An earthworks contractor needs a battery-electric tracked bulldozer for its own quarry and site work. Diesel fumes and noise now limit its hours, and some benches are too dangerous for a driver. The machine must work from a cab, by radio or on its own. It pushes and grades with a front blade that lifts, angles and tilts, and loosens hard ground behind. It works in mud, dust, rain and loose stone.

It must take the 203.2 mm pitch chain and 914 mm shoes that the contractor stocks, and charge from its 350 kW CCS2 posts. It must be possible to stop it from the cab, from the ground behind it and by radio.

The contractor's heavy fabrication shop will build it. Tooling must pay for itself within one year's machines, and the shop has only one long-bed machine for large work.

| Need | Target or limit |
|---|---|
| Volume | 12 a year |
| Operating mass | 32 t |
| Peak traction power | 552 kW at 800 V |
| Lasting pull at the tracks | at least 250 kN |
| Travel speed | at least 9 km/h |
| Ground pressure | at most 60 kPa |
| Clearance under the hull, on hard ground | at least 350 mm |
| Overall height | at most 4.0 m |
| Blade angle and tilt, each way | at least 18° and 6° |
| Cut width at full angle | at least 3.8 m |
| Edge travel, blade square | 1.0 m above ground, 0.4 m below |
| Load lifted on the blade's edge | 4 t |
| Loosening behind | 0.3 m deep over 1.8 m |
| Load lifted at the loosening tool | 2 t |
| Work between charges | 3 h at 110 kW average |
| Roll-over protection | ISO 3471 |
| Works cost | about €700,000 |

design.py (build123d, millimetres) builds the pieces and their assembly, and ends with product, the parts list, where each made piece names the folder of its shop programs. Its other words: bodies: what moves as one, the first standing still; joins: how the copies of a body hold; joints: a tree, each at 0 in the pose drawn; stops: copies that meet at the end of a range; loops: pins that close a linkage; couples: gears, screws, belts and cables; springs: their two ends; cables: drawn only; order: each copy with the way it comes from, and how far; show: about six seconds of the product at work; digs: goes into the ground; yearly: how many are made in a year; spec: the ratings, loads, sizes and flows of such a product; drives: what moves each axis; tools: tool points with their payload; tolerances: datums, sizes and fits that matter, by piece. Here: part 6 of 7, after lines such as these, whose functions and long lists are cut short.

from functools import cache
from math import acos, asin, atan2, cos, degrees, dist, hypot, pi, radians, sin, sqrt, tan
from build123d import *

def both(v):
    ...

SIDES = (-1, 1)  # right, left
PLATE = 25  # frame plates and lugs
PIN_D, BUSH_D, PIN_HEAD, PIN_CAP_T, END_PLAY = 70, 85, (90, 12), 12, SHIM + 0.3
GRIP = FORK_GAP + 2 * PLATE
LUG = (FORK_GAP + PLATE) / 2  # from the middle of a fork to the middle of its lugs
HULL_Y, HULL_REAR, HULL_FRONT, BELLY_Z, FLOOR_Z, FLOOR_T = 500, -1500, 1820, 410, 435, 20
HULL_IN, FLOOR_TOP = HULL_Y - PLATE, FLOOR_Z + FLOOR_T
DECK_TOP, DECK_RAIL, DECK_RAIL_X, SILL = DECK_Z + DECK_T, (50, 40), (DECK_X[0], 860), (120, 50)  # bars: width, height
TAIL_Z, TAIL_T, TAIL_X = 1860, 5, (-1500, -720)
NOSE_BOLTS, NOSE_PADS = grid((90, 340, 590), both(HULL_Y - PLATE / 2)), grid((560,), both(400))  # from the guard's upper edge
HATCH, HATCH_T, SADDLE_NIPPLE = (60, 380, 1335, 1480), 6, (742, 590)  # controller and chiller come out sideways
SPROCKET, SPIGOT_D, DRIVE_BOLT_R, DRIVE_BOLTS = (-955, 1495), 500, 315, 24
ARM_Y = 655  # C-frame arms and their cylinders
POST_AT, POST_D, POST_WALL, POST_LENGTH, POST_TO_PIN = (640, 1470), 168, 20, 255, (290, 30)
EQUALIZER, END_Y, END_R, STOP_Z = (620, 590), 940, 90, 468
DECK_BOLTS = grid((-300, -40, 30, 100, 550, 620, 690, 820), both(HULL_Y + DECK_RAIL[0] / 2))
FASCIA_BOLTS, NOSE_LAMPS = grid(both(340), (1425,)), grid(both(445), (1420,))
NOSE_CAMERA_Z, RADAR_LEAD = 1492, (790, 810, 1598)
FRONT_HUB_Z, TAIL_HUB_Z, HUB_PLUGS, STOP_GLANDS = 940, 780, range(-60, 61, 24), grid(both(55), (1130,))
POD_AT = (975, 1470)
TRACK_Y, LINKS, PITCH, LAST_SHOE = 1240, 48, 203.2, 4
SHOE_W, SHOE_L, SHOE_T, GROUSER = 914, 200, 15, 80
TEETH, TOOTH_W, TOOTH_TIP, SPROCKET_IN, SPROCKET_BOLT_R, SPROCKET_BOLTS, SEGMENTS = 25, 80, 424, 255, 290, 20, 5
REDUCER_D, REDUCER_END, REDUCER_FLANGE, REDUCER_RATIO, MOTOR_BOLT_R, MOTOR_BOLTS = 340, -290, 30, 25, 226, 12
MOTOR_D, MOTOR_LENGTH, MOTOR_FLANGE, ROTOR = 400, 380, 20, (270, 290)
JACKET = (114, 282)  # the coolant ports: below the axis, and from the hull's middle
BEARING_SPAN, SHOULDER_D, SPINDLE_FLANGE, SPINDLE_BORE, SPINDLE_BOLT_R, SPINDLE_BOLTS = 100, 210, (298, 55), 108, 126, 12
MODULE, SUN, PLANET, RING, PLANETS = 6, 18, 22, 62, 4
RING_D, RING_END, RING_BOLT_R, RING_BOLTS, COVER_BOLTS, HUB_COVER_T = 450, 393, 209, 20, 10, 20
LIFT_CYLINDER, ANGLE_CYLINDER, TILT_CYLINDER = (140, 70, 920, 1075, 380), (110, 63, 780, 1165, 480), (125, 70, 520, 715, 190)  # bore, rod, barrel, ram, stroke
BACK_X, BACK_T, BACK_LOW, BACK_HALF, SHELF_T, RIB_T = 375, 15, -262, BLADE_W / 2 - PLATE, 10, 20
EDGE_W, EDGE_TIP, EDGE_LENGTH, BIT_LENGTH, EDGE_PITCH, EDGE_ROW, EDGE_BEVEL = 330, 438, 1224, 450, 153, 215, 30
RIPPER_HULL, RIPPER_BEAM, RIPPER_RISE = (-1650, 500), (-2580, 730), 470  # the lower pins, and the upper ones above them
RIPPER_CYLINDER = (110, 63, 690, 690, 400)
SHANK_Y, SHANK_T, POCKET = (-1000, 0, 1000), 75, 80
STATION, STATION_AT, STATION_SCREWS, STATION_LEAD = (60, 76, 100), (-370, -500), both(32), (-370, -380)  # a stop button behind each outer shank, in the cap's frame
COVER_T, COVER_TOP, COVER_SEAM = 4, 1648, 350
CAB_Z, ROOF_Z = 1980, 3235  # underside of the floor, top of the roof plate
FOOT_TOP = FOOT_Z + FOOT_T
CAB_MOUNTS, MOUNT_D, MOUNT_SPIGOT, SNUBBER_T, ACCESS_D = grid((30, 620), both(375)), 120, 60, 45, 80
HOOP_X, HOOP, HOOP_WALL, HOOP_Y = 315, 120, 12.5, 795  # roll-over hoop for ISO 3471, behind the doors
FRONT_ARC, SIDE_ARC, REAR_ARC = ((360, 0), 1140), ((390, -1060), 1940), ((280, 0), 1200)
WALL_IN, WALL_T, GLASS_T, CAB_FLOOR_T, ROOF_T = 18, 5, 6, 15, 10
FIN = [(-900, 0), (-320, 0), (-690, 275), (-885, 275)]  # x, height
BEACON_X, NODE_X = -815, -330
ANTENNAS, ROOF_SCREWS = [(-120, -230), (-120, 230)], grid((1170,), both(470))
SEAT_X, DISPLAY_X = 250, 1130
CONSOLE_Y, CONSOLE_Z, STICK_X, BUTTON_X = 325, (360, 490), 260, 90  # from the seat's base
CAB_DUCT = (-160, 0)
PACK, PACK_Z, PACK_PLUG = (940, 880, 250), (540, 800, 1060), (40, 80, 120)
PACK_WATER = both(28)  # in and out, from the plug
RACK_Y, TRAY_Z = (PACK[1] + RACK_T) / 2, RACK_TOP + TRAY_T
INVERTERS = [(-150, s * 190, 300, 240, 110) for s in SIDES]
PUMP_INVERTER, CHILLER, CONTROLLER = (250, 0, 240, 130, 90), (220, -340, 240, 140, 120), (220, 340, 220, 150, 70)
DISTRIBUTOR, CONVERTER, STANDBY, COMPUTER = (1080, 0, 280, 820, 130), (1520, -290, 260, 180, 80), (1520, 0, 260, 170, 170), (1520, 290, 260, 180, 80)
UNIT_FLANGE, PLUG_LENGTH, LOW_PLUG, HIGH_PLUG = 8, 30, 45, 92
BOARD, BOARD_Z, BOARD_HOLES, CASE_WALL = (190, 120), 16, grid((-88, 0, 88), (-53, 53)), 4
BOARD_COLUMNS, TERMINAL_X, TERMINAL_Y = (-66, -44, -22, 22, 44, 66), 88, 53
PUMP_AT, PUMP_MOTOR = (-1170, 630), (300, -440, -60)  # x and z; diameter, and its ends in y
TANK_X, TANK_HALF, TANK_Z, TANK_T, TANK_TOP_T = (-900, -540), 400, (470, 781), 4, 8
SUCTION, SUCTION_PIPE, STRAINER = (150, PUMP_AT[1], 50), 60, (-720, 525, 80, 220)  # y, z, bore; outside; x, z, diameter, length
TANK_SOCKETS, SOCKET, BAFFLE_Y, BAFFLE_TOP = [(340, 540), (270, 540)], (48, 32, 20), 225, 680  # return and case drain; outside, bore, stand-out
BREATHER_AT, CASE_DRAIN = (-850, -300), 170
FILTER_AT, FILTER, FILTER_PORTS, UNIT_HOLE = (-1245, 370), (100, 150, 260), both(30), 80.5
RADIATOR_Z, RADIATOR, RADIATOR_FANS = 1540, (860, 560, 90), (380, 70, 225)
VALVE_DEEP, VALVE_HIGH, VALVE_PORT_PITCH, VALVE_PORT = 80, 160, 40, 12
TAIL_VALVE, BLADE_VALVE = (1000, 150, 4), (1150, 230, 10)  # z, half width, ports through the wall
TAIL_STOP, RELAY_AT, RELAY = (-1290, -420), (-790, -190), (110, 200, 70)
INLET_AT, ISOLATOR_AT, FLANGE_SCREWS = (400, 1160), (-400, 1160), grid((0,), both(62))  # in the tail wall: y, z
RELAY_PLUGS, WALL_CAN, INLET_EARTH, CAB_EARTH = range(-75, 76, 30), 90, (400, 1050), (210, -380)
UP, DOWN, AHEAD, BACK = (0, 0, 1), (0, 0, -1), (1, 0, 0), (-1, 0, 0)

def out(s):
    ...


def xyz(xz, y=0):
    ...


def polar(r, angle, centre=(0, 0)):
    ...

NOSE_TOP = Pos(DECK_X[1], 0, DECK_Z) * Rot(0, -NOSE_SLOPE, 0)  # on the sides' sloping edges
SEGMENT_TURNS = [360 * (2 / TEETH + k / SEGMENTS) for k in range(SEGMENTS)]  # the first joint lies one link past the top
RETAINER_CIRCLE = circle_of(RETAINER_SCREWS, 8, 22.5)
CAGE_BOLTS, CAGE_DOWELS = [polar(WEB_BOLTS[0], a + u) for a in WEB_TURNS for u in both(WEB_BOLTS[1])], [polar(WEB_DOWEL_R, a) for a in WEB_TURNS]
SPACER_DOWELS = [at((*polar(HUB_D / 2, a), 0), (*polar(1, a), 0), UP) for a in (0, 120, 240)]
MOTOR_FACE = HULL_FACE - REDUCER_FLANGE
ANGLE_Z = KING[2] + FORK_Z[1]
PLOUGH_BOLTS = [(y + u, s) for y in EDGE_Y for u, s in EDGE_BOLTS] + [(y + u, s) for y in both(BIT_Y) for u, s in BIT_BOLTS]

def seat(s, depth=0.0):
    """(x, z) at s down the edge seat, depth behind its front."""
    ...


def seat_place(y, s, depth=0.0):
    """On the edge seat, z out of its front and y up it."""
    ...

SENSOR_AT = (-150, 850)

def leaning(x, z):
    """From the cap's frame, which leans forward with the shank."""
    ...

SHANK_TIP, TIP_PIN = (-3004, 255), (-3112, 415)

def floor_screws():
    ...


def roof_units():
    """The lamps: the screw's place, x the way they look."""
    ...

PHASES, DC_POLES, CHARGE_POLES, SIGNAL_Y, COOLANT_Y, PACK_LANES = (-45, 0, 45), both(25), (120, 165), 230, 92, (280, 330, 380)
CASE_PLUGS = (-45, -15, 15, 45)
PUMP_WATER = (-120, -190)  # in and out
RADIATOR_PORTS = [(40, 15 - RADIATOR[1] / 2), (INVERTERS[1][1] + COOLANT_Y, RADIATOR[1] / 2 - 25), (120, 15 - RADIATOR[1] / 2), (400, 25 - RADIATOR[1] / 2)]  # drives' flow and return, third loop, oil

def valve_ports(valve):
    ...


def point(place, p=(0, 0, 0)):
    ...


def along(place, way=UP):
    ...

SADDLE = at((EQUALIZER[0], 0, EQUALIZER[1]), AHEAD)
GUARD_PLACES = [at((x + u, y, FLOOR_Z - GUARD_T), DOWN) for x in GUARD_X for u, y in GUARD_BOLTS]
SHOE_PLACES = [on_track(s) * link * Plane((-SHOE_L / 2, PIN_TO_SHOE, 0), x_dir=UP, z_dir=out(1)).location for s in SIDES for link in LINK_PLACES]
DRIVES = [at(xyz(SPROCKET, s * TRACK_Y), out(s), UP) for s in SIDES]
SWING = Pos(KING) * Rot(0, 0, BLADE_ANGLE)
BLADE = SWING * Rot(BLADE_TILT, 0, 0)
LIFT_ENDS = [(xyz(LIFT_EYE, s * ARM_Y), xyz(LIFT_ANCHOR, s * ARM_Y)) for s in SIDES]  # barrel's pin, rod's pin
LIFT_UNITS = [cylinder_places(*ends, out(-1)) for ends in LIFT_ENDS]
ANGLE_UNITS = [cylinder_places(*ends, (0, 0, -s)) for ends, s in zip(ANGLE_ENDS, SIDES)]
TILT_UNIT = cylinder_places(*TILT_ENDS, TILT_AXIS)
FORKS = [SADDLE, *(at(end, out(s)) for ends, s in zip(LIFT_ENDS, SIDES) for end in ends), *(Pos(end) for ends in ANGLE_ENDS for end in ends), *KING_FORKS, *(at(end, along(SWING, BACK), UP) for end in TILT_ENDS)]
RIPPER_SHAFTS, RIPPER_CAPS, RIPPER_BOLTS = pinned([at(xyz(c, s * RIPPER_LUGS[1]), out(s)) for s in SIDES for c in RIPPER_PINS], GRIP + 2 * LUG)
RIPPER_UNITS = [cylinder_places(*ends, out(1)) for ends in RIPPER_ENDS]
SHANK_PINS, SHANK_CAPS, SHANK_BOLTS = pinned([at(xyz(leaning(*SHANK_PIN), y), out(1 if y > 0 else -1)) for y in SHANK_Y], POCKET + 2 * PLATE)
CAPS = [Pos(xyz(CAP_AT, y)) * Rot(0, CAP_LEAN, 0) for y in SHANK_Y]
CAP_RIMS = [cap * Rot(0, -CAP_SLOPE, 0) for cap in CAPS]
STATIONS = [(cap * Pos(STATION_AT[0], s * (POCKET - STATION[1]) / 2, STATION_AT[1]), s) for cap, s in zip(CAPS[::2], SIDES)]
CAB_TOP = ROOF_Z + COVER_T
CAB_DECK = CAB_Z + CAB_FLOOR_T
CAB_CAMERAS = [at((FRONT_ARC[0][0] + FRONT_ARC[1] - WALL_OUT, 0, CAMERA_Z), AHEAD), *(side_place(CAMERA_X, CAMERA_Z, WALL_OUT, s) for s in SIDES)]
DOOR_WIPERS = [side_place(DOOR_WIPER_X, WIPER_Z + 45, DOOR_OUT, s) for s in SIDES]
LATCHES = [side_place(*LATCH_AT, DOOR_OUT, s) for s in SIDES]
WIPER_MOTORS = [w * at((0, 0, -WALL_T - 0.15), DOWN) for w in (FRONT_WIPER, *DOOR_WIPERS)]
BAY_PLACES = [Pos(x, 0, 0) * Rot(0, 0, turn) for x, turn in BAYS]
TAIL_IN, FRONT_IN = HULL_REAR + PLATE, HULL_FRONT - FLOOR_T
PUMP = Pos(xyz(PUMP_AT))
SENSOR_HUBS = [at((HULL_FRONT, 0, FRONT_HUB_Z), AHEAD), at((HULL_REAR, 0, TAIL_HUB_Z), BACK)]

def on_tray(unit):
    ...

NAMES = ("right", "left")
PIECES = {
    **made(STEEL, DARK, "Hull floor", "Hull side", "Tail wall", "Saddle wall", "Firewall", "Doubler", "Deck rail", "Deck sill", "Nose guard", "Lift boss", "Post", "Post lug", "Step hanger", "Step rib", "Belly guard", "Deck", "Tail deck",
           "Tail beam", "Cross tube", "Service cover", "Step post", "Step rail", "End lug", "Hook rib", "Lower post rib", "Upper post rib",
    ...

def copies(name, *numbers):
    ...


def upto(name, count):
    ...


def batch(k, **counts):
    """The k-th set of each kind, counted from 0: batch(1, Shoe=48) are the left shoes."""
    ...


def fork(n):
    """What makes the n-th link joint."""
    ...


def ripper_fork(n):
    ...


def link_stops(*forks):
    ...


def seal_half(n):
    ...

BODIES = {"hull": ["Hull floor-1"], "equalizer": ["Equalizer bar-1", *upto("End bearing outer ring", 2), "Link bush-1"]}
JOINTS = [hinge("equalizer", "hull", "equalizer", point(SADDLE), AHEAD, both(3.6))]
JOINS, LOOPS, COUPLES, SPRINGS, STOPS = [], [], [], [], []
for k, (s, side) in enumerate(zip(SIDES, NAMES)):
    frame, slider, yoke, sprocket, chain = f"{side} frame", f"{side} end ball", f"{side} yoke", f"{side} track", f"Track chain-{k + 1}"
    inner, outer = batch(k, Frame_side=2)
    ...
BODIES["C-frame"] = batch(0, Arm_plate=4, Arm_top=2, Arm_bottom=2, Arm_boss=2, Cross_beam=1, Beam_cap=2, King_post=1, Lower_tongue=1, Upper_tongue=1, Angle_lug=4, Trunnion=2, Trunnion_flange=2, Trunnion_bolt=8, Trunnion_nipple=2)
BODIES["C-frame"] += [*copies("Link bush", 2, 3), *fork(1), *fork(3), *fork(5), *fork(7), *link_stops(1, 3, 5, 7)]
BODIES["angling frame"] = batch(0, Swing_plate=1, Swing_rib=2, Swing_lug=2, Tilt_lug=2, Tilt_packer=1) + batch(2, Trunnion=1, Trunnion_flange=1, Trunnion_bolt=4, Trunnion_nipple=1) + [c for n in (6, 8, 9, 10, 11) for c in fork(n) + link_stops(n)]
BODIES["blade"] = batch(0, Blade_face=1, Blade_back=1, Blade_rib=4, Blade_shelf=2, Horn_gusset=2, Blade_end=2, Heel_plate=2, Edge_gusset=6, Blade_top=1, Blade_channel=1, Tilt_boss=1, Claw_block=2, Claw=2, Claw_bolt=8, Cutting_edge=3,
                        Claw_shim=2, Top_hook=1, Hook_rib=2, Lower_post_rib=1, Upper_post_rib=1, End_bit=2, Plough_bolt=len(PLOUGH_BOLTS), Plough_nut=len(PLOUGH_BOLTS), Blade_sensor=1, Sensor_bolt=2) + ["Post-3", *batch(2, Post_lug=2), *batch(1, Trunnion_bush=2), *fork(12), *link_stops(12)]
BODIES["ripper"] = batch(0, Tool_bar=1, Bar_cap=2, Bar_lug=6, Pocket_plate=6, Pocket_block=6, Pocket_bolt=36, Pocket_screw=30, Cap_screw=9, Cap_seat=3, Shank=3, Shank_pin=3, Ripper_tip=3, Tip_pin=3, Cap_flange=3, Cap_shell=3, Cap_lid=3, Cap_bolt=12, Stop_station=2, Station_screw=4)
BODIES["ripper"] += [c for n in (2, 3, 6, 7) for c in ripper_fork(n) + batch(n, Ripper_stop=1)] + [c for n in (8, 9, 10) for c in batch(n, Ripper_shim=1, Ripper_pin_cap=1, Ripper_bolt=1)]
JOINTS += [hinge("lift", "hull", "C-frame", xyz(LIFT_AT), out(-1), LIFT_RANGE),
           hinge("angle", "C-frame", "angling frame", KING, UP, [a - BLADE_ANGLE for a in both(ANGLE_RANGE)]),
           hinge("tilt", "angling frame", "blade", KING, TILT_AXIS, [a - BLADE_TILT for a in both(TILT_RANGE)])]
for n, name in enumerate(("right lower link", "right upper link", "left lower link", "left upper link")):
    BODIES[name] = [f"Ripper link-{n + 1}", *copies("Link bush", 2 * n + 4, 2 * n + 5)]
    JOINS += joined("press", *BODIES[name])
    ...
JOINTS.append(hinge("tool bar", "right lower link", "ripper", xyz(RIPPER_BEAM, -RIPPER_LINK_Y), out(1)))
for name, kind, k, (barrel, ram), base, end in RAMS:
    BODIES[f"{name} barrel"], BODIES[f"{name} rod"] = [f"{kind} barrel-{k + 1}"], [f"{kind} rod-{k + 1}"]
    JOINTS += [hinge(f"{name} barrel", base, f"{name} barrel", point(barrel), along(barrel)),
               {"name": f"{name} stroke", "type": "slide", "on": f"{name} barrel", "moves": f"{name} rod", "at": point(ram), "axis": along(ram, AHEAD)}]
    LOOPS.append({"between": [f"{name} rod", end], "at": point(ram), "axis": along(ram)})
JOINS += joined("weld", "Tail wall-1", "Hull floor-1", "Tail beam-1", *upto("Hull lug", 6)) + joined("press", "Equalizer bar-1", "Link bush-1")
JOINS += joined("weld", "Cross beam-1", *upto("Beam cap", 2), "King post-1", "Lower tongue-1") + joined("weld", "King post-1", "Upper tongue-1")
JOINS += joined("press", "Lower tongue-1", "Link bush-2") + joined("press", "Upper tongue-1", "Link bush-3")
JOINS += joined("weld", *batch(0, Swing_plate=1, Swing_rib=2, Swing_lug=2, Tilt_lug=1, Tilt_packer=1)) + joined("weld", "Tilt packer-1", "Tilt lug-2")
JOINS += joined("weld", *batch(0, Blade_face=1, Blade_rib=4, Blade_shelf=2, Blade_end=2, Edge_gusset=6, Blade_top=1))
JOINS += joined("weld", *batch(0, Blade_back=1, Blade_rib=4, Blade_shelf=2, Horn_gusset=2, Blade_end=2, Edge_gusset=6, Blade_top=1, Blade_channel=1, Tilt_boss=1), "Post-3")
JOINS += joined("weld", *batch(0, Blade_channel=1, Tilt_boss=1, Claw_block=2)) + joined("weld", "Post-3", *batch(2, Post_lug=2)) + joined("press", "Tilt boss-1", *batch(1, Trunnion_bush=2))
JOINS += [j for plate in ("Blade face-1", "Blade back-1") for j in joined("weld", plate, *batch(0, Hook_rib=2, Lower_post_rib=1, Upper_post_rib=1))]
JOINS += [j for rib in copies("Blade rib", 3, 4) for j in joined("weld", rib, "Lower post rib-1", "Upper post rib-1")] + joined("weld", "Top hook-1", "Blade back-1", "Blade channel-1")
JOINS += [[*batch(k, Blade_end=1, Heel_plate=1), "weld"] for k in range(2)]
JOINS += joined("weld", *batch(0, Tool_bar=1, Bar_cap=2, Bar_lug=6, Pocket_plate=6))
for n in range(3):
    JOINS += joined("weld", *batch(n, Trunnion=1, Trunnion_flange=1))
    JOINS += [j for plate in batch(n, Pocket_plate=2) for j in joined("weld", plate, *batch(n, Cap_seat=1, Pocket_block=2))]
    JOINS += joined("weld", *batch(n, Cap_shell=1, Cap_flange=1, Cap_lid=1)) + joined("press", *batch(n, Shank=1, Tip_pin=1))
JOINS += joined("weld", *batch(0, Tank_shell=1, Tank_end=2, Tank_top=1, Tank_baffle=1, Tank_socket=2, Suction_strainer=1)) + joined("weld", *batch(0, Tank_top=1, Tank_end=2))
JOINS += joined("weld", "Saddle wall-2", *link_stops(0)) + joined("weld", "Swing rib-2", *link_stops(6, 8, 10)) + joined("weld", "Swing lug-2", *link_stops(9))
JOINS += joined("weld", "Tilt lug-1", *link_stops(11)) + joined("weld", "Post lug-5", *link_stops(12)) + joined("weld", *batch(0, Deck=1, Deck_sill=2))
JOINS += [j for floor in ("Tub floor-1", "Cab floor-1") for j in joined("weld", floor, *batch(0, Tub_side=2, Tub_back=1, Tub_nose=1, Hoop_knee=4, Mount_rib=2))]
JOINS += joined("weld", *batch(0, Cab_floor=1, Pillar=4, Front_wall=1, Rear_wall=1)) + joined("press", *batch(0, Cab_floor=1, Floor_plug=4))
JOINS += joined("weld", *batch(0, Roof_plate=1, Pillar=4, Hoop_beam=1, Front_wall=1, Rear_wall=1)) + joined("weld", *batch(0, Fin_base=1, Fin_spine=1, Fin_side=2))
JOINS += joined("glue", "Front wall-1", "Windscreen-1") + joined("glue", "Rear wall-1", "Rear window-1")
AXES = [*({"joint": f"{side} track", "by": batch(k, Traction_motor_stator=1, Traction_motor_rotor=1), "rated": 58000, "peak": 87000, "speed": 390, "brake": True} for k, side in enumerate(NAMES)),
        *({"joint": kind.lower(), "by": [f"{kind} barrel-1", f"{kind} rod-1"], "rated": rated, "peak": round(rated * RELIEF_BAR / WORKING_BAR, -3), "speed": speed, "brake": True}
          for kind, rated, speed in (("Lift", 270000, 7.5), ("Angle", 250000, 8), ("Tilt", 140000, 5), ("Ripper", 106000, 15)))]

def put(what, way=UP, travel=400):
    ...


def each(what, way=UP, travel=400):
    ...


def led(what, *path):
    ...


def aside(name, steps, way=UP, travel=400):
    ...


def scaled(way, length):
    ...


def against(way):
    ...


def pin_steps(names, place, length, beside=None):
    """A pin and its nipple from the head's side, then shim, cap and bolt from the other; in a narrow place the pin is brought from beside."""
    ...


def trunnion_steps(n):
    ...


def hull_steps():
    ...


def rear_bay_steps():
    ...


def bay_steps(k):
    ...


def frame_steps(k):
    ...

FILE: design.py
def drive_steps(k):
    side, o, i = NAMES[k], out(SIDES[k]), out(-SIDES[k])
    hub = each(batch(k, Hub_barrel=1, Hub_flange=1, Cup_spacer=1), o) + put(batch(k, Ring_dowel=2), o, 40)
    hub += [step for dowel, place in zip(batch(k, Spacer_dowel=3), SPACER_DOWELS) for step in put(dowel, along(DRIVES[k] * place), 65)]
    hub += put(batch(2 * k, Hub_bearing_inner_ring=1, Hub_bearing_outer_ring=1), i) + put(f"Seal carrier-{k + 1}", i) + put(seal_half(2 * k + 1), i)
    hub += put(batch(2 * k + 1, Hub_bearing_inner_ring=1, Hub_bearing_outer_ring=1), o)
    hub += put(f"Ring gear-{k + 1}", o) + put(batch(k, Ring_screw=RING_BOLTS), i, 200)
    cage = each(batch(k, Planet_carrier=1, Cage_plate=1), o) + put(batch(k, Cage_web=PLANETS), o) + put(batch(k, Cage_dowel=PLANETS), o, 30)
    steps = each(batch(k, Housing_foot=1, Housing_tube=1, Housing_head=1, Spindle=1), o) + put(batch(k, Sun_seal=1, Spindle_dowel=SPINDLE_BOLTS), i, 500) + put(batch(k, Spindle_screw=SPINDLE_BOLTS), i, 500)
    steps += put(f"Seal collar-{k + 1}", o) + put(seal_half(2 * k), o) + aside(f"{side} hub", hub, o)
    steps += aside(f"{side} cage", cage, o) + each(batch(k, Bearing_shim=1, Carrier_retainer=1), o) + put(batch(k, Retainer_screw=len(RETAINER_CIRCLE)), o, 200) + put(batch(k, Planet_pin=PLANETS), o, 300)
    steps += put(f"Sun shaft-{k + 1}", o, 800)
    for n in range(PLANETS * k, PLANETS * (k + 1)):
        near, far = batch(n, Thrust_washer=2)
        steps += put(near, o, 300) + aside(f"planet {n + 1}", each(batch(n, Planet_gear=1, Needle_bearing=3), o, 140), o, 300) + put(far, o, 60)
    steps += put(f"Pin ring-{k + 1}", o) + put(batch(k, Cage_bolt=len(CAGE_BOLTS)), o, 70) + put(f"Hub cover-{k + 1}", o) + put(batch(k, Hub_screw=COVER_BOLTS, Oil_plug=2), o, 50)
    for turn, segment in zip(SEGMENT_TURNS, batch(k, Sprocket_segment=SEGMENTS)):
        steps += put(segment, along(DRIVES[k], (*polar(1, turn + 180 / SEGMENTS), 0)), 200)
    steps += put(batch(k, Sprocket_bolt=SPROCKET_BOLTS), o, 300)
    steps += put(batch(k, Reducer_case=1, Reducer_output=1, Reducer_input=1), i, 500) + put(batch(k, Traction_motor_stator=1, Traction_motor_rotor=1), i) + put(batch(k, Motor_screw=MOTOR_BOLTS), i, 450)
    ahead, behind = (batch(2 * k + n, Housing_bolt=DRIVE_BOLTS // 2) for n in (1 - k, k))
    return aside(f"{side} final drive", steps, o, 1500) + led(ahead, scaled(o, 75), (250, 0, 0), (0, 0, 1000)) + led(behind, scaled(o, 75), (-1000, 0, 0))


def track_steps(k):
    o = out(SIDES[k])
    steps = [{"put": [f"Track chain-{k + 1}"], "in_place": "wound"}]
    for count in range(1, LINKS + 1):  # each shoe covers the lip of the one before; the last is tucked in, on the rear run
        n = LINKS * k + (LAST_SHOE - count) % LINKS
        shoe, face = SHOE_PLACES[n], along(SHOE_PLACES[n])
        tucked = {"put": [f"Shoe-{n + 1}"], "turn": {"at": point(shoe, (0, SHOE_L, 0)), "axis": along(shoe, BACK), "angle": 5.5}, "path": [along(shoe, (0, -36, 3.5)), scaled(face, 150)]}
        steps += (led(f"Shoe-{n + 1}", scaled(face, 30), scaled(o, 1000)) if count < LINKS else [tucked]) + put(batch(n, Shoe_bolt=4), face, 50)
    return steps + each(batch(k, Panel_backing=1, Side_panel=1), o) + put(batch(k, Panel_bolt=3), o, 45)

def cab_steps():
    steps = put("Cab floor-1") + [step for k, s in enumerate(SIDES) for step in led(batch(k, Hoop_knee=2), (0, -s * 570, 0), (0, 0, 400))]
    steps += put(batch(0, Tub_side=2), DOWN) + put(batch(0, Tub_back=1, Tub_nose=1, Mount_rib=2), DOWN) + put("Tub floor-1", DOWN) + put(batch(0, Hoop_post=2, Pillar=4)) + put("Hoop beam-1")
    steps += put(copies("Hoop corner", 1, 3), BACK) + put(copies("Hoop corner", 2, 4), AHEAD)
    steps += [step for k, s in enumerate(SIDES) for step in put(copies("Cab snubber", k + 1, k + 3), out(s), 300)] + led("Earth screw-2", (0, 0, 20), (0, -400, 0))
    steps += led("Seat-1", (0, 0, 330), (500, 0, 0), (0, 0, 1300)) + put(batch(0, Display=1, Air_conditioner=1), UP, 1300) + put([*upto("Joystick", 2), "Stop button-2", "Reset button-1"], UP, 40)
    steps += [step for n in range(2) for step in led(batch(n, Floor_bolt=2), (0, 0, 30), (600 - 260 * n, 0, 0), (0, 0, 1500))] + put(batch(1, Floor_bolt=4), UP, 30)
    steps += put("Roof plate-1") + put("Front wall-1", AHEAD) + put("Rear wall-1", BACK)
    steps += put("Right wall-1", out(-1)) + put("Left wall-1", out(1)) + put(["Right window-1", "Right door seal-1", "Right cheek-1"], out(-1)) + put(["Left window-1", "Left door seal-1", "Left cheek-1"], out(1))
    doorway = (0, 1300, 0)
    fin = put("Fin base-1") + put("Fin spine-1") + put(upto("Fin side", 2)) + put("Beacon-1", UP, 30) + put("Stud camera-2", BACK, 30)
    steps += put("Windscreen-1", AHEAD) + put("Front wiper-1", AHEAD, 60) + led("Wiper motor-1", (-60, 0, 0), (0, 0, 750), (-600, 0, 0), doorway) + put("Roof cap-1") + aside("fin", fin)
    steps += led(upto("Fin bolt", 4), (0, 0, -260), (1350, 0, 0), doorway) + put([*upto("Work lamp", 6), *upto("Satellite antenna", 2)]) + put(batch(0, Roof_bolt=6, Roof_screw=2), UP, 25)
    steps += [step for n, place in enumerate(CAB_CAMERAS, 3) for step in put(f"Stud camera-{n}", along(place), 30)]
    steps += led("Roof node-1", (0, 0, -250), (1100, 0, 0), doorway) + put(upto("Node screw", 2), UP, 30) + put("Rear window-1", BACK)
    screws = lambda n: [step for copy, c in zip(batch(n, Shroud_screw=6), floor_screws()[6 * n:]) for step in led(copy, (0, 0, -20), (c[0] - COVER_SEAM, c[1], 0))]
    steps = put(upto("Cab mount", 4), UP, 40) + aside("cab", steps + put("Rear shroud-1", BACK, 1300) + screws(1), UP, 600)
    for n, (x, y) in enumerate(CAB_MOUNTS):  # down through the floor
        by_door = (800 - x, 0, 0), (0, y * 4, 0)
        steps += led(f"Cab bolt-{n + 1}", (0, 0, 850), *by_door) + led(f"Floor plug-{n + 1}", (0, 0, 450), *by_door)
    for k, s in enumerate(SIDES):
        Side, normal = NAMES[k].title(), along(DOOR_WIPERS[k])
        door = put(f"{Side} door-1") + put(f"Grab handle-{k + 1}", out(s)) + [step for n in (2 * k, 2 * k + 1) for step in put(batch(n, Door_hinge_post=1, Door_hinge_leaf=1), out(s))]
        door += put(batch(k, Door_latch_body=1, Door_latch_handle=1), along(LATCHES[k]), 40) + put(f"Door latch cam-{k + 1}", against(along(LATCHES[k])), 20)
        door += put(f"{Side} door glass-1", out(s)) + put(f"{Side} wiper-1", normal, 60) + put(f"Wiper motor-{k + 2}", against(normal), 40)
        steps += [{"group": f"{NAMES[k]} door", "steps": door}, {"put": [f"@{NAMES[k]} door"], "turn": {"at": (SIDE_ARC[0][0], s * SIDE_ARC[0][1], 0), "axis": (0, 0, s), "angle": 0.55}, "from": out(s), "travel": 300}]
    return steps + put(["Front shroud-1", "Right shroud-1", "Left shroud-1"], AHEAD, 1300) + screws(0)


def blade_steps():
    forward, side, top = (along(BLADE, way) for way in (AHEAD, out(1), UP))
    face, swung = along(BLADE * seat_place(0, 0)), along(SWING, BACK)
    frame = put("Cross beam-1") + put("King post-1") + put("Lower tongue-1", AHEAD) + each(["Upper tongue-1", "Link bush-2"], UP, 600) + put("Link bush-3")
    for k, s in enumerate(SIDES):
        frame += put(f"Arm plate-{2 * k + 1}", out(s)) + put(batch(k, Arm_top=1, Arm_bottom=1), out(s)) + put(f"Arm plate-{2 * k + 2}", out(s))
        frame += put(batch(k, Arm_boss=1, Beam_cap=1), out(s)) + put(f"Angle lug-{2 * k + 1}", AHEAD, 300) + put(f"Angle lug-{2 * k + 2}")
        frame += put(link_stops(1 + 2 * k), out(s), 20) + put(link_stops(5 + 2 * k), UP, 20)
    for k, s in enumerate(SIDES):
        pin, nipple, shim, cap, bolt = fork(5 + 2 * k)
        frame += led([f"Angle barrel-{k + 1}", f"Angle rod-{k + 1}"], scaled(along(ANGLE_UNITS[k][0], AHEAD), 160), (0, 0, 500))
        frame += each([pin, nipple]) + [step for copy, way in ((shim, 15), (cap, 15), (bolt, 42)) for step in led(copy, (0, 0, -way), (0, s * 300, 0))]
    swing = put("Swing plate-1") + put(batch(0, Swing_rib=2, Swing_lug=2, Tilt_lug=1), swung) + each(["Tilt packer-1", "Tilt lug-2"], against(swung)) + put(link_stops(6, 8, 9, 10), UP, 20) + put(link_stops(11), swung, 20)
    blade = put("Blade back-1") + put(batch(0, Blade_rib=4, Hook_rib=2), forward) + put(["Lower post rib-1", "Upper post rib-1"], forward) + put(upto("Edge gusset", 6), against(top)) + put("Blade face-1", forward, 600) + put("Blade end-1", against(side)) + put("Blade end-2", side)
    blade += put("Heel plate-1", against(side)) + put("Heel plate-2", side) + put(batch(0, Blade_shelf=2, Horn_gusset=2), swung) + put("Blade top-1", top) + each(["Blade channel-1", "Tilt boss-1", "Post-3", "Post lug-6", "Post lug-5", *link_stops(12)], swung)
    blade += put(batch(0, Claw_block=2, Top_hook=1), swung) + each(["Trunnion bush-4", "Trunnion bush-3", "Blade sensor-1"], swung) + put(upto("Sensor bolt", 2), swung, 25) + put(batch(0, Cutting_edge=3, End_bit=2), face)
    blade += put(upto("Plough bolt", len(PLOUGH_BOLTS)), face, 80) + put(upto("Plough nut", len(PLOUGH_BOLTS)), against(face), 30)
    blade += [{"group": "angling frame", "steps": swing}, *led("@angling frame", scaled(top, -60), scaled(swung, 400))]  # up under the hook
    blade += put(upto("Claw shim", 2), swung) + put(upto("Claw", 2), swung) + put(upto("Claw bolt", 8), swung, 85) + trunnion_steps(2) + put(batch(2, Trunnion_bolt=4), swung, 45)
    blade += led(["Tilt barrel-1", "Tilt rod-1"], scaled(top, 180), scaled(swung, 500))
    for pin, nipple, shim, cap, bolt in (fork(11), fork(12)):
        blade += each([pin, nipple], swung, 200) + [step for copy, way in ((shim, 15), (cap, 15), (bolt, 42)) for step in led(copy, scaled(swung, -way), scaled(top, 180), scaled(swung, 500))]
    steps = aside("C-frame", frame, AHEAD, 1700)
    for k, s in enumerate(SIDES):
        steps += trunnion_steps(k) + put(batch(k, Trunnion_bolt=4), out(s), 45)
    for k, s in enumerate(SIDES):
        pin, nipple, shim, cap, bolt = fork(2 + 2 * k)
        steps += [{"put": [f"Lift barrel-{k + 1}", f"Lift rod-{k + 1}"], "turn": {"at": LIFT_ENDS[k][1], "axis": out(-1), "angle": 18}, "from": AHEAD, "travel": 600}]
        steps += pin_steps(fork(1 + 2 * k), FORKS[1 + 2 * k], GRIP) + each([pin, nipple], out(s), 200)
        steps += [step for copy, way in ((shim, 15), (cap, 15), (bolt, 160)) for step in led(copy, (0, -s * way, 0), (0, 0, 400))]
    return steps + aside("blade", blade, AHEAD, 600) + pin_steps(fork(9), FORKS[9], GRIP, (0, -2600, 0)) + [step for n in (10, 6, 8) for step in pin_steps(fork(n), FORKS[n], GRIP)]


def ripper_steps():
    beam = put("Tool bar-1") + put(batch(1, Pocket_plate=2), out(1), 1300)
    for k, s in enumerate(SIDES):
        beam += put(batch(k, Bar_lug=3) + batch(2 * k, Pocket_plate=2), out(s), 1000) + put([f"Bar cap-{k + 1}", *batch(2 * k + 1, Ripper_stop=2)], out(s), 40)
    up, rim = along(CAPS[0]), along(CAP_RIMS[0])
    beam += put(upto("Pocket block", 6), up, 800) + put(batch(0, Pocket_bolt=18, Pocket_screw=15), out(-1), 60) + put(batch(1, Pocket_bolt=18, Pocket_screw=15), out(1), 60)
    beam += put(upto("Cap seat", 3), rim) + put(upto("Shank", 3), against(up), 900) + put(upto("Ripper tip", 3), (0.6, 0, -0.8), 200) + put(upto("Tip pin", 3), out(1), 110)
    for n in range(3):
        beam += pin_steps([f"Shank pin-{n + 1}", *batch(8 + n, Ripper_shim=1, Ripper_pin_cap=1, Ripper_bolt=1)], SHANK_PINS[n], POCKET + 2 * PLATE, (-700, 0, 0))
        beam += aside(f"shank cap {n + 1}", each(batch(n, Cap_flange=1, Cap_shell=1, Cap_lid=1), up) + put(batch(n, Cap_screw=3), up, 15), up)
    for k, s in enumerate(SIDES):
        beam += put(f"Stop station-{k + 1}", along(CAPS[0], BACK), 150) + put(batch(k, Station_screw=2), out(s), 40)
    steps = []
    for n in range(4):
        steps += aside(f"ripper link {n + 1}", put(f"Ripper link-{n + 1}") + put(copies("Link bush", 2 * n + 4, 2 * n + 5), out(1)), BACK)
    steps += [step for k in range(2) for step in put(batch(k, Ripper_barrel=1, Ripper_rod=1), BACK)] + aside("tool bar", beam + put(upto("Cap bolt", 12), against(rim), 25), BACK)
    return steps + [step for n in range(8) for step in pin_steps(ripper_fork(n), RIPPER_SHAFTS[n], GRIP + 2 * LUG)]


BAR_STEPS = put("Equalizer bar-1") + put("Link bush-1", AHEAD) + [step for k in range(2) for step in put(batch(k, End_bearing_outer_ring=1, End_bearing_inner_ring=1), AHEAD)]
ORDER = [*hull_steps(), *aside("equalizer", BAR_STEPS, out(1), 1800), *pin_steps(fork(0), SADDLE, GRIP), *rear_bay_steps(),
         *bay_steps(0), *bay_steps(1), *(step for k, s in enumerate(SIDES) for step in put(f"Service cover-{k + 1}", out(s)) + put(batch(k, Service_bolt=4), out(s), 30)),
         *blade_steps(), *drive_steps(0), *drive_steps(1), *frame_steps(0), *frame_steps(1), *ripper_steps(), *track_steps(0), *track_steps(1),
         *put(upto("Belly guard", 3), DOWN, 100), *put(upto("Guard bolt", len(GUARD_PLACES)), DOWN, 35),
         *put("Side radar-1", out(-1)), *put("Side radar-2", out(1)), *put(upto("Radar screw", 4), UP, 20), *each(["Fascia-1", "Stud camera-1"], AHEAD, 40), *put(batch(0, Fascia_bolt=2, Nose_lamp=2), AHEAD, 30),
         *aside("tail deck", put("Tail deck-1") + put("Stop button-1") + put(["Stop contacts-1", "Oil filter-1", "Safety relay-1"], DOWN) + put(upto("Tail screw", 4), UP, 20)), *put(upto("Tail bolt", 6), UP, 30),
         *put("Nose guard-1", along(NOSE_TOP)), *put([*upto("Nose bolt", len(NOSE_BOLTS)), *upto("Nose pad", 2)], along(NOSE_TOP), 30), *aside("deck", put("Deck-1") + put(upto("Deck sill", 2), DOWN)),
         *put([*upto("Deck bolt", len(DECK_BOLTS)), *upto("Cover spacer", 8)], UP, 65), *put(["Nose cover-1", "Ramp cover-1"]), *put(upto("Cover screw", 8), UP, 50), *cab_steps()]


# ---------------------------------------------------------------- cables and hoses
def cable(d, finish, *corners):
    """Straight runs between corners, bent at 3.3 diameters; a name among them is the body that carries what follows."""
    body, spots = "hull", []
    for c in corners:
        body, spots = (c, spots) if isinstance(c, str) else (body, [*spots, (body, Vector(c))])
    ways = [(b - a).normalized() for (_, a), (_, b) in zip(spots, spots[1:])]
    through = [(*spots[0], ways[0])]
    for (body, c), a, b in zip(spots[1:], ways, ways[1:]):
        back = max(3.3 * d, 30) * tan(radians(a.get_angle(b)) / 2)
        through += [(body, c - a * back, a), (body, c + b * back, b)]
    return {"d": d, "finish": finish, "through": [[body, [round(v, 1) for v in p], [round(v, 3) for v in way]] for body, p, way in [*through, (*spots[-1], ways[-1])]]}


def plug(unit, end, y=0, z=LOW_PLUG, off=0):
    """The face of a unit's plug, or a point off in front of it."""
    return (unit[0] + end * (unit[2] / 2 + PLUG_LENGTH + off), unit[1] + y, TRAY_Z + z)


def socket_of(end, n, off=0, z=0):
    return plug(CONTROLLER, end, CASE_PLUGS[n], LOW_PLUG + z, off)


def port(place, n, sizes, way, off=0):
    """One of the two ports on a cylinder's valve, on the side way of its pin."""
    return point(place, (160 + 50 * n, sizes[0] * 0.6 + 6, way * (35 + off)))


def sensor(place, sizes, way, off=0):
    """The plug of a cylinder's stroke sensor, on the side way of its pin."""
    return point(place, (185, sizes[0] / 2 + 22, way * (50 + off)))


def from_hub(n, plug_number, off):
    """Out of one of a sensor hub's plugs."""
    return [point(SENSOR_HUBS[n], (HUB_PLUGS[plug_number], 0, 40 + u)) for u in (0, off)]


def from_relay(n, z=1725):
    return [(RELAY_AT[0], RELAY_AT[1] + RELAY_PLUGS[n], high) for high in (TAIL_Z - RELAY[2] - 15, z)]


HV, LV, CONDUIT, HOSE, WATER, EARTH = "orange rubber", "black rubber", "grey plastic", "#18181a rubber", "#1d3f8f rubber", "#7fae1b plastic"
LOW, HIGH, OVER = TRAY_Z + LOW_PLUG, TRAY_Z + HIGH_PLUG, 1530  # the levels at which leads run
BOX_X, MOTOR_END = SPROCKET[0] + 110, TRACK_Y + MOTOR_FACE - MOTOR_LENGTH
CABLES = []
for k, s in enumerate(SIDES):
    inverter, bay, (flow, back) = INVERTERS[k], BAY_PLACES[k], RADIATOR_PORTS[:2]
    for n, z in enumerate(PACK_Z):
        x, z = point(bay, (PACK[0] / 2 + PACK_PLUG[0] / 2, 0, 0))[0], z + PACK_PLUG[2]
        lane, reach = -s * PACK_LANES[2 - n], PACK_PLUG[1] + PLUG_LENGTH
        CABLES.append(cable(24, HV, (x, -s * reach, z), (x - 15 * k, lane, z), (x - 15 * k, lane, LOW), plug(DISTRIBUTOR, -1, lane)))
    ports = [z + PACK_PLUG[2] + u for z in PACK_Z for u in PACK_WATER]  # the three cold plates are in series
    CABLES += [cable(18, WATER, (x, s * reach, a), (x, s * (reach + 65), a), (x, s * (reach + 65), b), (x, s * reach, b)) for a, b in zip(ports[1:-1:2], ports[2::2])]
    for n, z in enumerate((ports[0], ports[-1])):
        y = CHILLER[1] + 40 * (n - 1)
        way = [(x, y, LOW), plug(CHILLER, 1, y - CHILLER[1])] if s < 0 else [(x, 330 - 50 * n, OVER - 40), (x, y, OVER - 40), (500, y, OVER - 40), plug(CHILLER, 1, y - CHILLER[1], HIGH_PLUG, 50), plug(CHILLER, 1, y - CHILLER[1], HIGH_PLUG)]
        CABLES.append(cable(18, WATER, (x, s * reach, z), (x, way[0][1], z), *way))
    CABLES.append(cable(6, HOSE, xyz(SADDLE_NIPPLE, s * HULL_IN), xyz(SADDLE_NIPPLE, s * 30), (EQUALIZER[0] + GRIP / 2 + PIN_HEAD[1] + 10, 0, EQUALIZER[1])))  # grease to the saddle pin
    CABLES += [cable(20, HV, plug(DISTRIBUTOR, -1, inverter[1] + y), plug(inverter, 1, y)) for y in DC_POLES]
    for n, y in enumerate(PHASES):
        z = SPROCKET[1] + 80 + 35 * n
        CABLES.append(cable(20, HV, plug(inverter, -1, s * y), plug(inverter, -1, s * y, off=130), (-730, s * (MOTOR_END - 15), z), (BOX_X, s * (MOTOR_END - 15), z)))
    jacket, fittings = SPROCKET[1] - JACKET[0], TAIL_IN + RADIATOR[2] + PLUG_LENGTH
    CABLES += [cable(8, LV, plug(inverter, -1, 0, HIGH_PLUG), plug(inverter, -1, 0, HIGH_PLUG, 60), (-700, s * 30, SPROCKET[1]), (SPROCKET[0], s * 30, SPROCKET[1]), (SPROCKET[0], s * MOTOR_END, SPROCKET[1])),
               cable(20, WATER, (fittings, s * flow[0], RADIATOR_Z + flow[1]), (-880, s * flow[0], RADIATOR_Z + flow[1]), plug(inverter, -1, -s * COOLANT_Y, off=310), plug(inverter, -1, -s * COOLANT_Y)),
               cable(20, WATER, plug(inverter, -1, s * COOLANT_Y), (SPROCKET[0] + 190, s * JACKET[1], jacket)),
               cable(20, WATER, (SPROCKET[0] - 190, s * JACKET[1], jacket), (-1240, s * JACKET[1], jacket), (-1240, s * back[0], RADIATOR_Z + back[1]), (fittings, s * back[0], RADIATOR_Z + back[1])),
               cable(10, HOSE, (TAIL_IN + 40, s * 15, TAIL_VALVE[0] + 80), (TAIL_IN + 40, s * 15, 1150), (SPROCKET[0], s * 15, 1150), (SPROCKET[0], s * 15, jacket), (SPROCKET[0], s * MOTOR_END, jacket)),
               cable(28, HOSE, (TAIL_IN + 40, s * 100, TAIL_VALVE[0] + 80), (TAIL_IN + 40, s * 100, 1190), (-900, s * 415, 1190), (-660, s * 415, 1190), (-660, s * 415, 1505), (1300, s * 415, 1505), (FRONT_IN - 45, s * 415, 1450),
                     (FRONT_IN - 45, s * 415, BLADE_VALVE[0]), (FRONT_IN - 45, s * BLADE_VALVE[1], BLADE_VALVE[0])),
               cable(8, LV, socket_of(-1, k), socket_of(-1, k, 40), plug(inverter, 1, 0, HIGH_PLUG, 40), plug(inverter, 1, 0, HIGH_PLUG)),
               cable(7, LV, plug(COMPUTER, -1, 50 * k), plug(COMPUTER, -1, 50 * k, off=60), (1300, 290 + 50 * k, OVER), (POST_AT[0], 290 + 50 * k, OVER), (POST_AT[0], s * 380 + 60 * k, POST_AT[1] - 10), (POST_AT[0], s * 500, POST_AT[1]),
                     xyz(POST_AT, s * ARM_Y), (RADAR_LEAD[0], s * ARM_Y, POST_AT[1]), xyz(RADAR_LEAD[::2], s * 695), (RADAR_LEAD[0], s * RADAR_LEAD[1], RADAR_LEAD[2]),
                     (POD_AT[0], s * RADAR_LEAD[1], RADAR_LEAD[2]), (POD_AT[0], s * (POD_AT[1] - 95), RADAR_LEAD[2]))]
    side, mouth, outer = NAMES[k], FRONT_IN + VALVE_PORT, 5 * k
    lift, angle, ripper = LIFT_UNITS[k][0], ANGLE_UNITS[k][0], RIPPER_UNITS[k][0]
    gland, eye = STOP_GLANDS[k], leaning(*STATION_LEAD)
    CABLES += [cable(6, LV, *from_hub(0, outer, 60), (1970, s * 200, 850), f"{side} lift barrel", sensor(lift, LIFT_CYLINDER, s, 230), sensor(lift, LIFT_CYLINDER, s)),
               cable(14, CONDUIT, *from_hub(0, outer - s, 190), (2070, s * 160, 840), "C-frame", (2090, s * 500, ANGLE_Z + 78), f"{side} angle barrel", point(angle, (800, 0, -s * 78)), point(angle, (400, 0, -s * 78)),
                     sensor(angle, ANGLE_CYLINDER, -s, 80), sensor(angle, ANGLE_CYLINDER, -s)),
               cable(6, LV, *from_hub(1, outer, 80), (-1760, s * 80, 840), f"{side} ripper barrel", sensor(ripper, RIPPER_CYLINDER, -s, 100), sensor(ripper, RIPPER_CYLINDER, -s)),
               cable(7, LV, *from_relay(1 + k), (-900, gland[0], 1725), (-1220, gland[0], 1725), (-1220, *gland), (-1640, *gland), (-2100, s * 90, 1120), "ripper", (RIPPER_BEAM[0], s * 90, 1270), (-3000, s * 110, eye[1]), xyz(eye, s * 400),
                     xyz(eye, point(STATIONS[k][0])[1]), point(STATIONS[k][0], (0, 0, STATION[2] / 2 + 20)))]
    for n in range(2):
        y = s * valve_ports(BLADE_VALVE)[8 + n]
        CABLES.append(cable(20, HOSE, (mouth, y, BLADE_VALVE[0]), (1950 + 30 * n, y, BLADE_VALVE[0]), (2000 + 30 * n, y + s * 40, 830), f"{side} lift barrel", port(lift, 1 - n, LIFT_CYLINDER, s, 230), port(lift, 1 - n, LIFT_CYLINDER, s)))
        y, z = s * valve_ports(BLADE_VALVE)[6 + n], 20 - 40 * n
        CABLES.append(cable(18, HOSE, (mouth, y, BLADE_VALVE[0]), (2120 - 30 * n, y, BLADE_VALVE[0]), (2120 - 30 * n, y + s * 40, 800), "C-frame", (2060, s * 535, ANGLE_Z + z), f"{side} angle barrel",
                            point(angle, (400, 118, s * z)), point(angle, (330, 78, s * z)), point(angle, (230, 78, s * z))))
        y = s * valve_ports(TAIL_VALVE)[2 + n]
        CABLES.append(cable(18, HOSE, (TAIL_IN - VALVE_PORT, y, TAIL_VALVE[0]), (-1600, y, TAIL_VALVE[0]), (-1740, y, 1130 - 30 * n), f"{side} ripper barrel", port(ripper, 1 - n, RIPPER_CYLINDER, -s, 150 + 40 * (1 - n)), port(ripper, 1 - n, RIPPER_CYLINDER, -s)))
    y = valve_ports(BLADE_VALVE)[4 + k]
    CABLES.append(cable(18, HOSE, (mouth, y, BLADE_VALVE[0]), (2000, y, BLADE_VALVE[0]), (2250, y, 1480), "C-frame", (2480, y - 200, 1200), "tilt barrel", port(TILT_UNIT[0], k, TILT_CYLINDER, -1, 200), port(TILT_UNIT[0], k, TILT_CYLINDER, -1)))


def to_cab(d, finish, start, lane, *rest):
    """Up the duct from the trays; lane is its place in the hole."""
    x, y = CAB_DUCT[0] + lane[0], CAB_DUCT[1] + lane[1]
    return cable(d, finish, *start, (x, y, OVER), (x, y, CAB_DECK + 70), *rest)


def from_node(d, target):
    x, y, z = target
    side = 1 if y >= 0 else -1
    start = (NODE_X + max(min(x / 15, 90), -90), side * 80, ROOF_Z - 35)
    under_hoop = [(HOOP_X + u, max(min(y / 2, 400), -400), ROOF_Z - ROOF_T - HOOP - 10) for u in both(HOOP) if x > HOOP_X]
    return cable(d, LV, start, (start[0], side * 150, start[2]), *under_hoop, (x, y, start[2] - 30) if z > start[2] else (x - 60 * (y == 0), 0.9 * y, z), target)


def in_controller(terminal, way, end, n):
    """A pair of wires from a terminal on the board, whose mouth looks along way, to the back of a socket."""
    mouth, back = Vector(*terminal, BOARD_Z + 6), Vector(end * (CONTROLLER[2] / 2 - CASE_WALL), CASE_PLUGS[n], LOW_PLUG)
    through = [(mouth, way), (mouth + Vector(way) * 12 + (0, 0, 14), UP), (mouth + (0, 0, 28), against(way)), (back - (end * 25, 0, -5), (end, 0, 0)), (back, (end, 0, 0))]
    return {"d": 3, "finish": "red plastic", "through": [["hull", point(on_tray(CONTROLLER), p), w] for p, w in through]}


DRIVER_SOCKETS = [(1, 3)] * 6 + [(-1, 2)] * 3 + [(1, 1), (-1, 0), (-1, 3)]
CABLES += [in_controller((BOARD_COLUMNS[n % 6] + s * 2.5, s * TERMINAL_Y), out(s), *socket) for n, socket in enumerate(DRIVER_SOCKETS) for s in [1 if n < 6 else -1]]
CABLES += [in_controller((-TERMINAL_X, 5.5), BACK, 1, 0), in_controller((-TERMINAL_X, -14.5), BACK, -1, 3), in_controller((TERMINAL_X, 0), AHEAD, 1, 3), in_controller((TERMINAL_X, 0), AHEAD, -1, 1)]
CABLES += [in_controller((TERMINAL_X, 0), AHEAD, *socket) for socket in ((1, 1), (1, 2), (-1, 0), (-1, 3))]
CABLES += [in_controller((BOARD_COLUMNS[4] - 2.5, -TERMINAL_Y), out(-1), *socket) for socket in ((-1, 1), (1, 1))] + [in_controller((-TERMINAL_X, -14.5), BACK, -1, 2)]
(LOOP_Y, LOOP_Z), (OIL_Y, OIL_Z) = ((y, RADIATOR_Z + z) for y, z in RADIATOR_PORTS[2:])
MOTOR_TOP = PUMP_AT[1] + PUMP_MOTOR[0] / 2 + 30
STOP_TERMINALS, CONSOLE, CONSOLE_BACK = (*TAIL_STOP, TAIL_Z - 42), FOOT_TOP + sum(CONSOLE_Z) / 2, SEAT_X - 150
CAN_BACK, FILTER_FOOT, SOCKET_X = HULL_REAR + WALL_CAN, TAIL_Z - FILTER[2] - 15, TANK_X[0] - SOCKET[2]
FILTER_OUT, FILTER_IN = ((FILTER_AT[0], FILTER_AT[1] + y) for y in FILTER_PORTS)
CABLES += [
    cable(24, HV, plug(DISTRIBUTOR, -1), plug(PUMP_INVERTER, 1)),
    cable(24, HV, plug(PUMP_INVERTER, -1), (-690, 0, LOW), (-800, 0, 1100), (PUMP_AT[0], -320, 1100), (PUMP_AT[0], -320, PUMP_AT[1] + PUMP_MOTOR[0] / 2 + 50)),
    *(cable(20, HV, plug(DISTRIBUTOR, -1, y, HIGH_PLUG), (800, y, HIGH), (600, y, 1490), (-400, y, 1490), (-680, y + 90, 1490), (-680, y + 90, INLET_AT[1]), (-1200, INLET_AT[0] + u, INLET_AT[1]), (CAN_BACK, INLET_AT[0] + u, INLET_AT[1]))
      for y, u in zip(CHARGE_POLES, both(14))),
    *(cable(7, LV, plug(DISTRIBUTOR, -1, s * SIGNAL_Y, HIGH_PLUG), (800, s * SIGNAL_Y, HIGH), (700, s * SIGNAL_Y, 1470), (-400, s * SIGNAL_Y, 1470), (-630, s * 320, 1470), (-630, s * 320, z - 28), (-1200, y, z - 28), (CAN_BACK, y, z - 28))
      for s, (y, z) in zip(SIDES, (ISOLATOR_AT, INLET_AT))),
    cable(9, EARTH, (CAN_BACK - 10, INLET_AT[0], INLET_AT[1] - 40), (CAN_BACK - 10, *INLET_EARTH), (TAIL_IN + 8, *INLET_EARTH)),
    cable(9, EARTH, (CAB_EARTH[0], CAB_EARTH[1] - 6, FOOT_TOP + 8), (CAB_EARTH[0], -472, FOOT_TOP + 12), (CAB_EARTH[0], -472, DECK_TOP + 6), (DECK_BOLTS[6][0] + 12, DECK_BOLTS[6][1] + 12, DECK_TOP + 6)),
    cable(12, HV, plug(DISTRIBUTOR, 1, CONVERTER[1]), plug(CONVERTER, -1)),
    cable(12, HV, plug(DISTRIBUTOR, -1, -120, HIGH_PLUG), (80, -120, HIGH), (80, -230, HIGH + 45), (15, -260, HIGH + 45), (15, CHILLER[1], HIGH), plug(CHILLER, -1, 0, HIGH_PLUG)),
    to_cab(12, HV, [plug(DISTRIBUTOR, -1, -70, HIGH_PLUG), (800, -70, HIGH), (650, -20, OVER)], (-15, -20), (-300, -20, CAB_DECK + 70)),
    cable(14, LV, plug(CONVERTER, -1, 55), plug(CONVERTER, -1, 55, off=60), plug(STANDBY, -1, -50, off=60), plug(STANDBY, -1, -50)),
    cable(14, LV, plug(STANDBY, -1, 50, 150), (800, 50, TRAY_Z + 150), (600, 240, TRAY_Z + 150), socket_of(1, 0, 60), socket_of(1, 0)),
    cable(8, LV, socket_of(1, 1), socket_of(1, 1, 40), (470, 70, HIGH + 30), plug(DISTRIBUTOR, -1, 70, HIGH_PLUG, 100), plug(DISTRIBUTOR, -1, 70, HIGH_PLUG)),
    cable(8, LV, socket_of(1, 1, 0, -8), socket_of(1, 1, 70, -8), (440, 120, HIGH), plug(PUMP_INVERTER, 1, 42, off=45), plug(PUMP_INVERTER, 1, 42)),
    cable(8, LV, socket_of(1, 2), socket_of(1, 2, 40), (430, 240, OVER - 20), plug(COMPUTER, -1, -50, OVER - 20 - TRAY_Z, 60), plug(COMPUTER, -1, -50, off=60), plug(COMPUTER, -1, -50)),
    cable(10, LV, socket_of(1, 3), socket_of(1, 3, 50), (450, 190, OVER), (1350, 150, OVER), (FRONT_IN - 40, 150, 1440), (FRONT_IN - 40, 150, BLADE_VALVE[0] + 80)),
    cable(7, LV, socket_of(1, 3, 0, 8), socket_of(1, 3, 35, 8), (420, -170, OVER), (1350, -170, OVER), (1725, -170, 1440), (1725, -290, 1300), (1725, -290, FRONT_HUB_Z), (1725, 0, FRONT_HUB_Z), point(SENSOR_HUBS[0], (0, 0, -35))),
    cable(7, LV, socket_of(-1, 2, 0, -9), socket_of(-1, 2, 60, -9), (-480, 368, LOW), (-700, 368, LOW), (-700, 368, 1100), (-1200, 130, 900), (-1380, 0, TAIL_HUB_Z), point(SENSOR_HUBS[1], (0, 0, -35))),
    cable(6, LV, *from_hub(0, 2, 140), (2050, -50, 1150), (2260, -50, 1460), "C-frame", (2480, -250, 1210), "tilt barrel", sensor(TILT_UNIT[0], TILT_CYLINDER, -1, 200), sensor(TILT_UNIT[0], TILT_CYLINDER, -1)),
    cable(7, LV, *from_hub(0, 3, 140), (2200, -150, 1520), "C-frame", (2520, -60, 1280), "blade", point(BLADE, (100, SENSOR_AT[0], SENSOR_AT[1] + 60)), point(BLADE, (250, *SENSOR_AT)), point(BLADE, (BACK_X - 45, *SENSOR_AT))),
    cable(6, LV, plug(COMPUTER, 1), plug(COMPUTER, 1, off=50), (1740, 0, NOSE_CAMERA_Z), (HULL_FRONT - 12, 0, NOSE_CAMERA_Z)),
    *(cable(5, LV, plug(COMPUTER, 1, z=LOW_PLUG + u), plug(COMPUTER, 1, z=LOW_PLUG + u, off=95), (1775, y, z), (HULL_FRONT - 12, y, z)) for (y, z), u in zip(NOSE_LAMPS, both(7))),
    cable(10, LV, socket_of(-1, 2), socket_of(-1, 2, 50), (-480, 355, LOW), (-700, 355, LOW + 10), (-700, 355, 1120), (-1200, 100, TAIL_VALVE[0]), (-1300, 0, TAIL_VALVE[0]), (TAIL_IN + VALVE_DEEP, 0, TAIL_VALVE[0])),
    cable(7, LV, socket_of(-1, 3), (-430, 385, LOW), (-430, 150, OVER), (-640, 0, OVER), (-720, 0, 1750), (TAIL_IN + RADIATOR[2], 0, 1750)),
    cable(14, LV, plug(STANDBY, -1, -50, 150), (800, -50, TRAY_Z + 150), (600, 60, TRAY_Z + 150), (-690, 60, TRAY_Z + 150), (-720, 60, 1750), (TAIL_IN + RADIATOR[2], 60, 1750)),
    cable(10, LV, plug(STANDBY, -1, 50), plug(STANDBY, -1, 50, off=40), plug(COMPUTER, -1, -76, off=40), plug(COMPUTER, -1, -76)),
    cable(7, LV, *from_relay(0), (-900, TAIL_STOP[1], 1725), (*TAIL_STOP, 1725), STOP_TERMINALS),
    cable(10, LV, socket_of(-1, 3, 0, 9), (-400, 385, LOW + 9), (-400, 385, OVER), (-470, -115, OVER), (-660, -115, OVER), (-660, -115, 1725), *from_relay(5)[::-1]),
    to_cab(10, LV, [*from_relay(3), (-640, -175, 1725), (-640, -175, OVER), (-400, -175, OVER)], (15, -22), (-110, -CONSOLE_Y, CONSOLE), (CONSOLE_BACK, -CONSOLE_Y, CONSOLE)),
    to_cab(7, LV, [*from_relay(4), (-620, -145, 1725), (-620, -145, OVER), (-400, -145, OVER)], (0, -3), (-250, -400, CAB_DECK + 70), (-660, -400, CAB_DECK + 70), (-660, -400, ROOF_Z - 35), (-560, -40, ROOF_Z - 35), (NODE_X - 110, -40, ROOF_Z - 35)),
    cable(5, LV, (CONSOLE_BACK, -CONSOLE_Y + 25, CONSOLE), (-70, -CONSOLE_Y + 25, CONSOLE), (-70, CONSOLE_Y - 25, CONSOLE), (CONSOLE_BACK, CONSOLE_Y - 25, CONSOLE)),
    to_cab(8, LV, [socket_of(-1, 1, 0, 9), socket_of(-1, 1, 35, 9), (45, 270, OVER)], (22, 5), (-110, CONSOLE_Y, CONSOLE), (CONSOLE_BACK, CONSOLE_Y, CONSOLE)),
    to_cab(8, LV, [plug(COMPUTER, 1, -50), plug(COMPUTER, 1, -50, off=35), (1715, 240, 1450), (1300, 130, OVER + 5), (900, 25, OVER + 5)], (5, 25), (-100, 272, CAB_DECK + 70), (-20, 272, CAB_DECK + 70),
           (-20, 272, FOOT_TOP + 10), (860, 272, FOOT_TOP + 10), (1030, 100, FOOT_TOP + 10), (1030, 100, CAB_DECK + 40), (1060, 0, CAB_DECK + 40), (DISPLAY_X - 25, 0, CAB_DECK + 40)),
    to_cab(14, LV, [plug(COMPUTER, 1, 50), plug(COMPUTER, 1, 50, off=55), (1735, 340, 1480), (1300, 100, OVER), (900, 15, OVER)], (-20, 15), (-250, 400, CAB_DECK + 70), (-660, 400, CAB_DECK + 70), (-660, 400, ROOF_Z - 35),
           (-560, 40, ROOF_Z - 35), (NODE_X - 110, 40, ROOF_Z - 35)),
    *(from_node(6, point(u, (-45, 0, 0))) for u in roof_units()),
    *(from_node(6, point(place, (0, 0, -18))) for place in CAB_CAMERAS),
    *(from_node(6, (*c, CAB_TOP - 30)) for c in ANTENNAS),
    *(cable(5, LV, (NODE_X - 110, y, ROOF_Z - 45), (-650, y, ROOF_Z - 45), (-650, y, CAB_TOP + 60), *way) for y, way in
      ((-3, [(BEACON_X, 0, CAB_TOP + 130), (BEACON_X, 0, CAB_TOP + FIN[3][1] - 16)]), (3, [(-780, 0, CAB_TOP + 170), (FIN[3][0] + 16, 0, CAB_TOP + 170)]))),
    cable(6, LV, (DISPLAY_X + 25, 0, CAB_DECK + 40), point(WIPER_MOTORS[0], (0, 0, 150)), point(WIPER_MOTORS[0], (0, 0, 56))),
    *(cable(6, LV, (450, s * (CONSOLE_Y + 75), CONSOLE), (450, s * 480, CONSOLE), (420, s * 700, CAB_DECK + 40), f"{side} door", point(motor, (0, 0, 130)), point(motor, (0, 0, 56))) for s, side, motor in zip(SIDES, NAMES, WIPER_MOTORS[1:])),
    cable(50, HOSE, (SOCKET_X, *SUCTION[:2]), (PUMP_AT[0] + 110, *SUCTION[:2])),
    cable(32, HOSE, (PUMP_AT[0] - 110, 100, PUMP_AT[1]), (TAIL_IN + 40, 100, PUMP_AT[1]), (TAIL_IN + 40, 100, TAIL_VALVE[0] - 80)),
    cable(32, HOSE, (TAIL_IN + 40, -TAIL_VALVE[1], TAIL_VALVE[0]), (TAIL_IN + 40, -OIL_Y, TAIL_VALVE[0]), (-1220, -OIL_Y, TAIL_VALVE[0]), (-1220, -OIL_Y, OIL_Z), (fittings, -OIL_Y, OIL_Z)),
    cable(32, HOSE, (fittings, OIL_Y, OIL_Z), (*FILTER_IN, OIL_Z), (*FILTER_IN, FILTER_FOOT)),
    cable(32, HOSE, (*FILTER_OUT, FILTER_FOOT), (*FILTER_OUT, TANK_SOCKETS[0][1]), (SOCKET_X, *TANK_SOCKETS[0])),
    cable(20, HOSE, point(PUMP, (0, CASE_DRAIN, 110)), point(PUMP, (0, CASE_DRAIN, 200)), point(PUMP, (150, TANK_SOCKETS[1][0], 200)), (PUMP_AT[0] + 150, *TANK_SOCKETS[1]), (SOCKET_X, *TANK_SOCKETS[1])),
    cable(16, WATER, (fittings, LOOP_Y, LOOP_Z), (-1260, LOOP_Y, LOOP_Z), (-1260, LOOP_Y, 900), (PUMP_AT[0], PUMP_WATER[0], 900), (PUMP_AT[0], PUMP_WATER[0], MOTOR_TOP)),
    cable(16, WATER, (PUMP_AT[0], PUMP_WATER[1], MOTOR_TOP), (PUMP_AT[0], PUMP_WATER[1], 1030), (-860, 45, 1030), (-690, 45, LOW), plug(PUMP_INVERTER, -1, 45)),
    cable(16, WATER, plug(PUMP_INVERTER, 1, -45), (455, -45, LOW), (455, -45, LOW + 110), (455, CHILLER[1] + 40, LOW + 110), (455, CHILLER[1] + 40, LOW), plug(CHILLER, 1, 40)),
    cable(16, WATER, plug(CHILLER, -1, -45), (-710, CHILLER[1] - 45, LOW), (-710, CHILLER[1] - 45, 1240), (-1100, -LOOP_Y, 1240), (-1250, -LOOP_Y, LOOP_Z), (fittings, -LOOP_Y, LOOP_Z)),
]

product = {
    "name": "Electric tracked bulldozer",
    "yearly": 12,
    "pieces": PIECES,

    "bodies": BODIES,
    "joins": JOINS,
    "joints": JOINTS,
    "stops": STOPS,
    "loops": LOOPS,
    "couples": COUPLES,
    "springs": SPRINGS,
    "drives": AXES,
    "tools": [{"on": "Cutting edge-2", "at": point(BLADE, xyz(seat(EDGE_TIP))), "payload_kg": 4000}, {"on": "Ripper tip-2", "at": xyz(SHANK_TIP), "payload_kg": 2000}],
    "digs": batch(0, Cutting_edge=3, End_bit=2, Ripper_tip=3, Shank=3),
    "order": ORDER,
    "tolerances": {"together": [["Hub flange", "Ring gear"]]},  # the ring is clocked true to the bearings, and its two dowel holes get their last reaming with the flange's
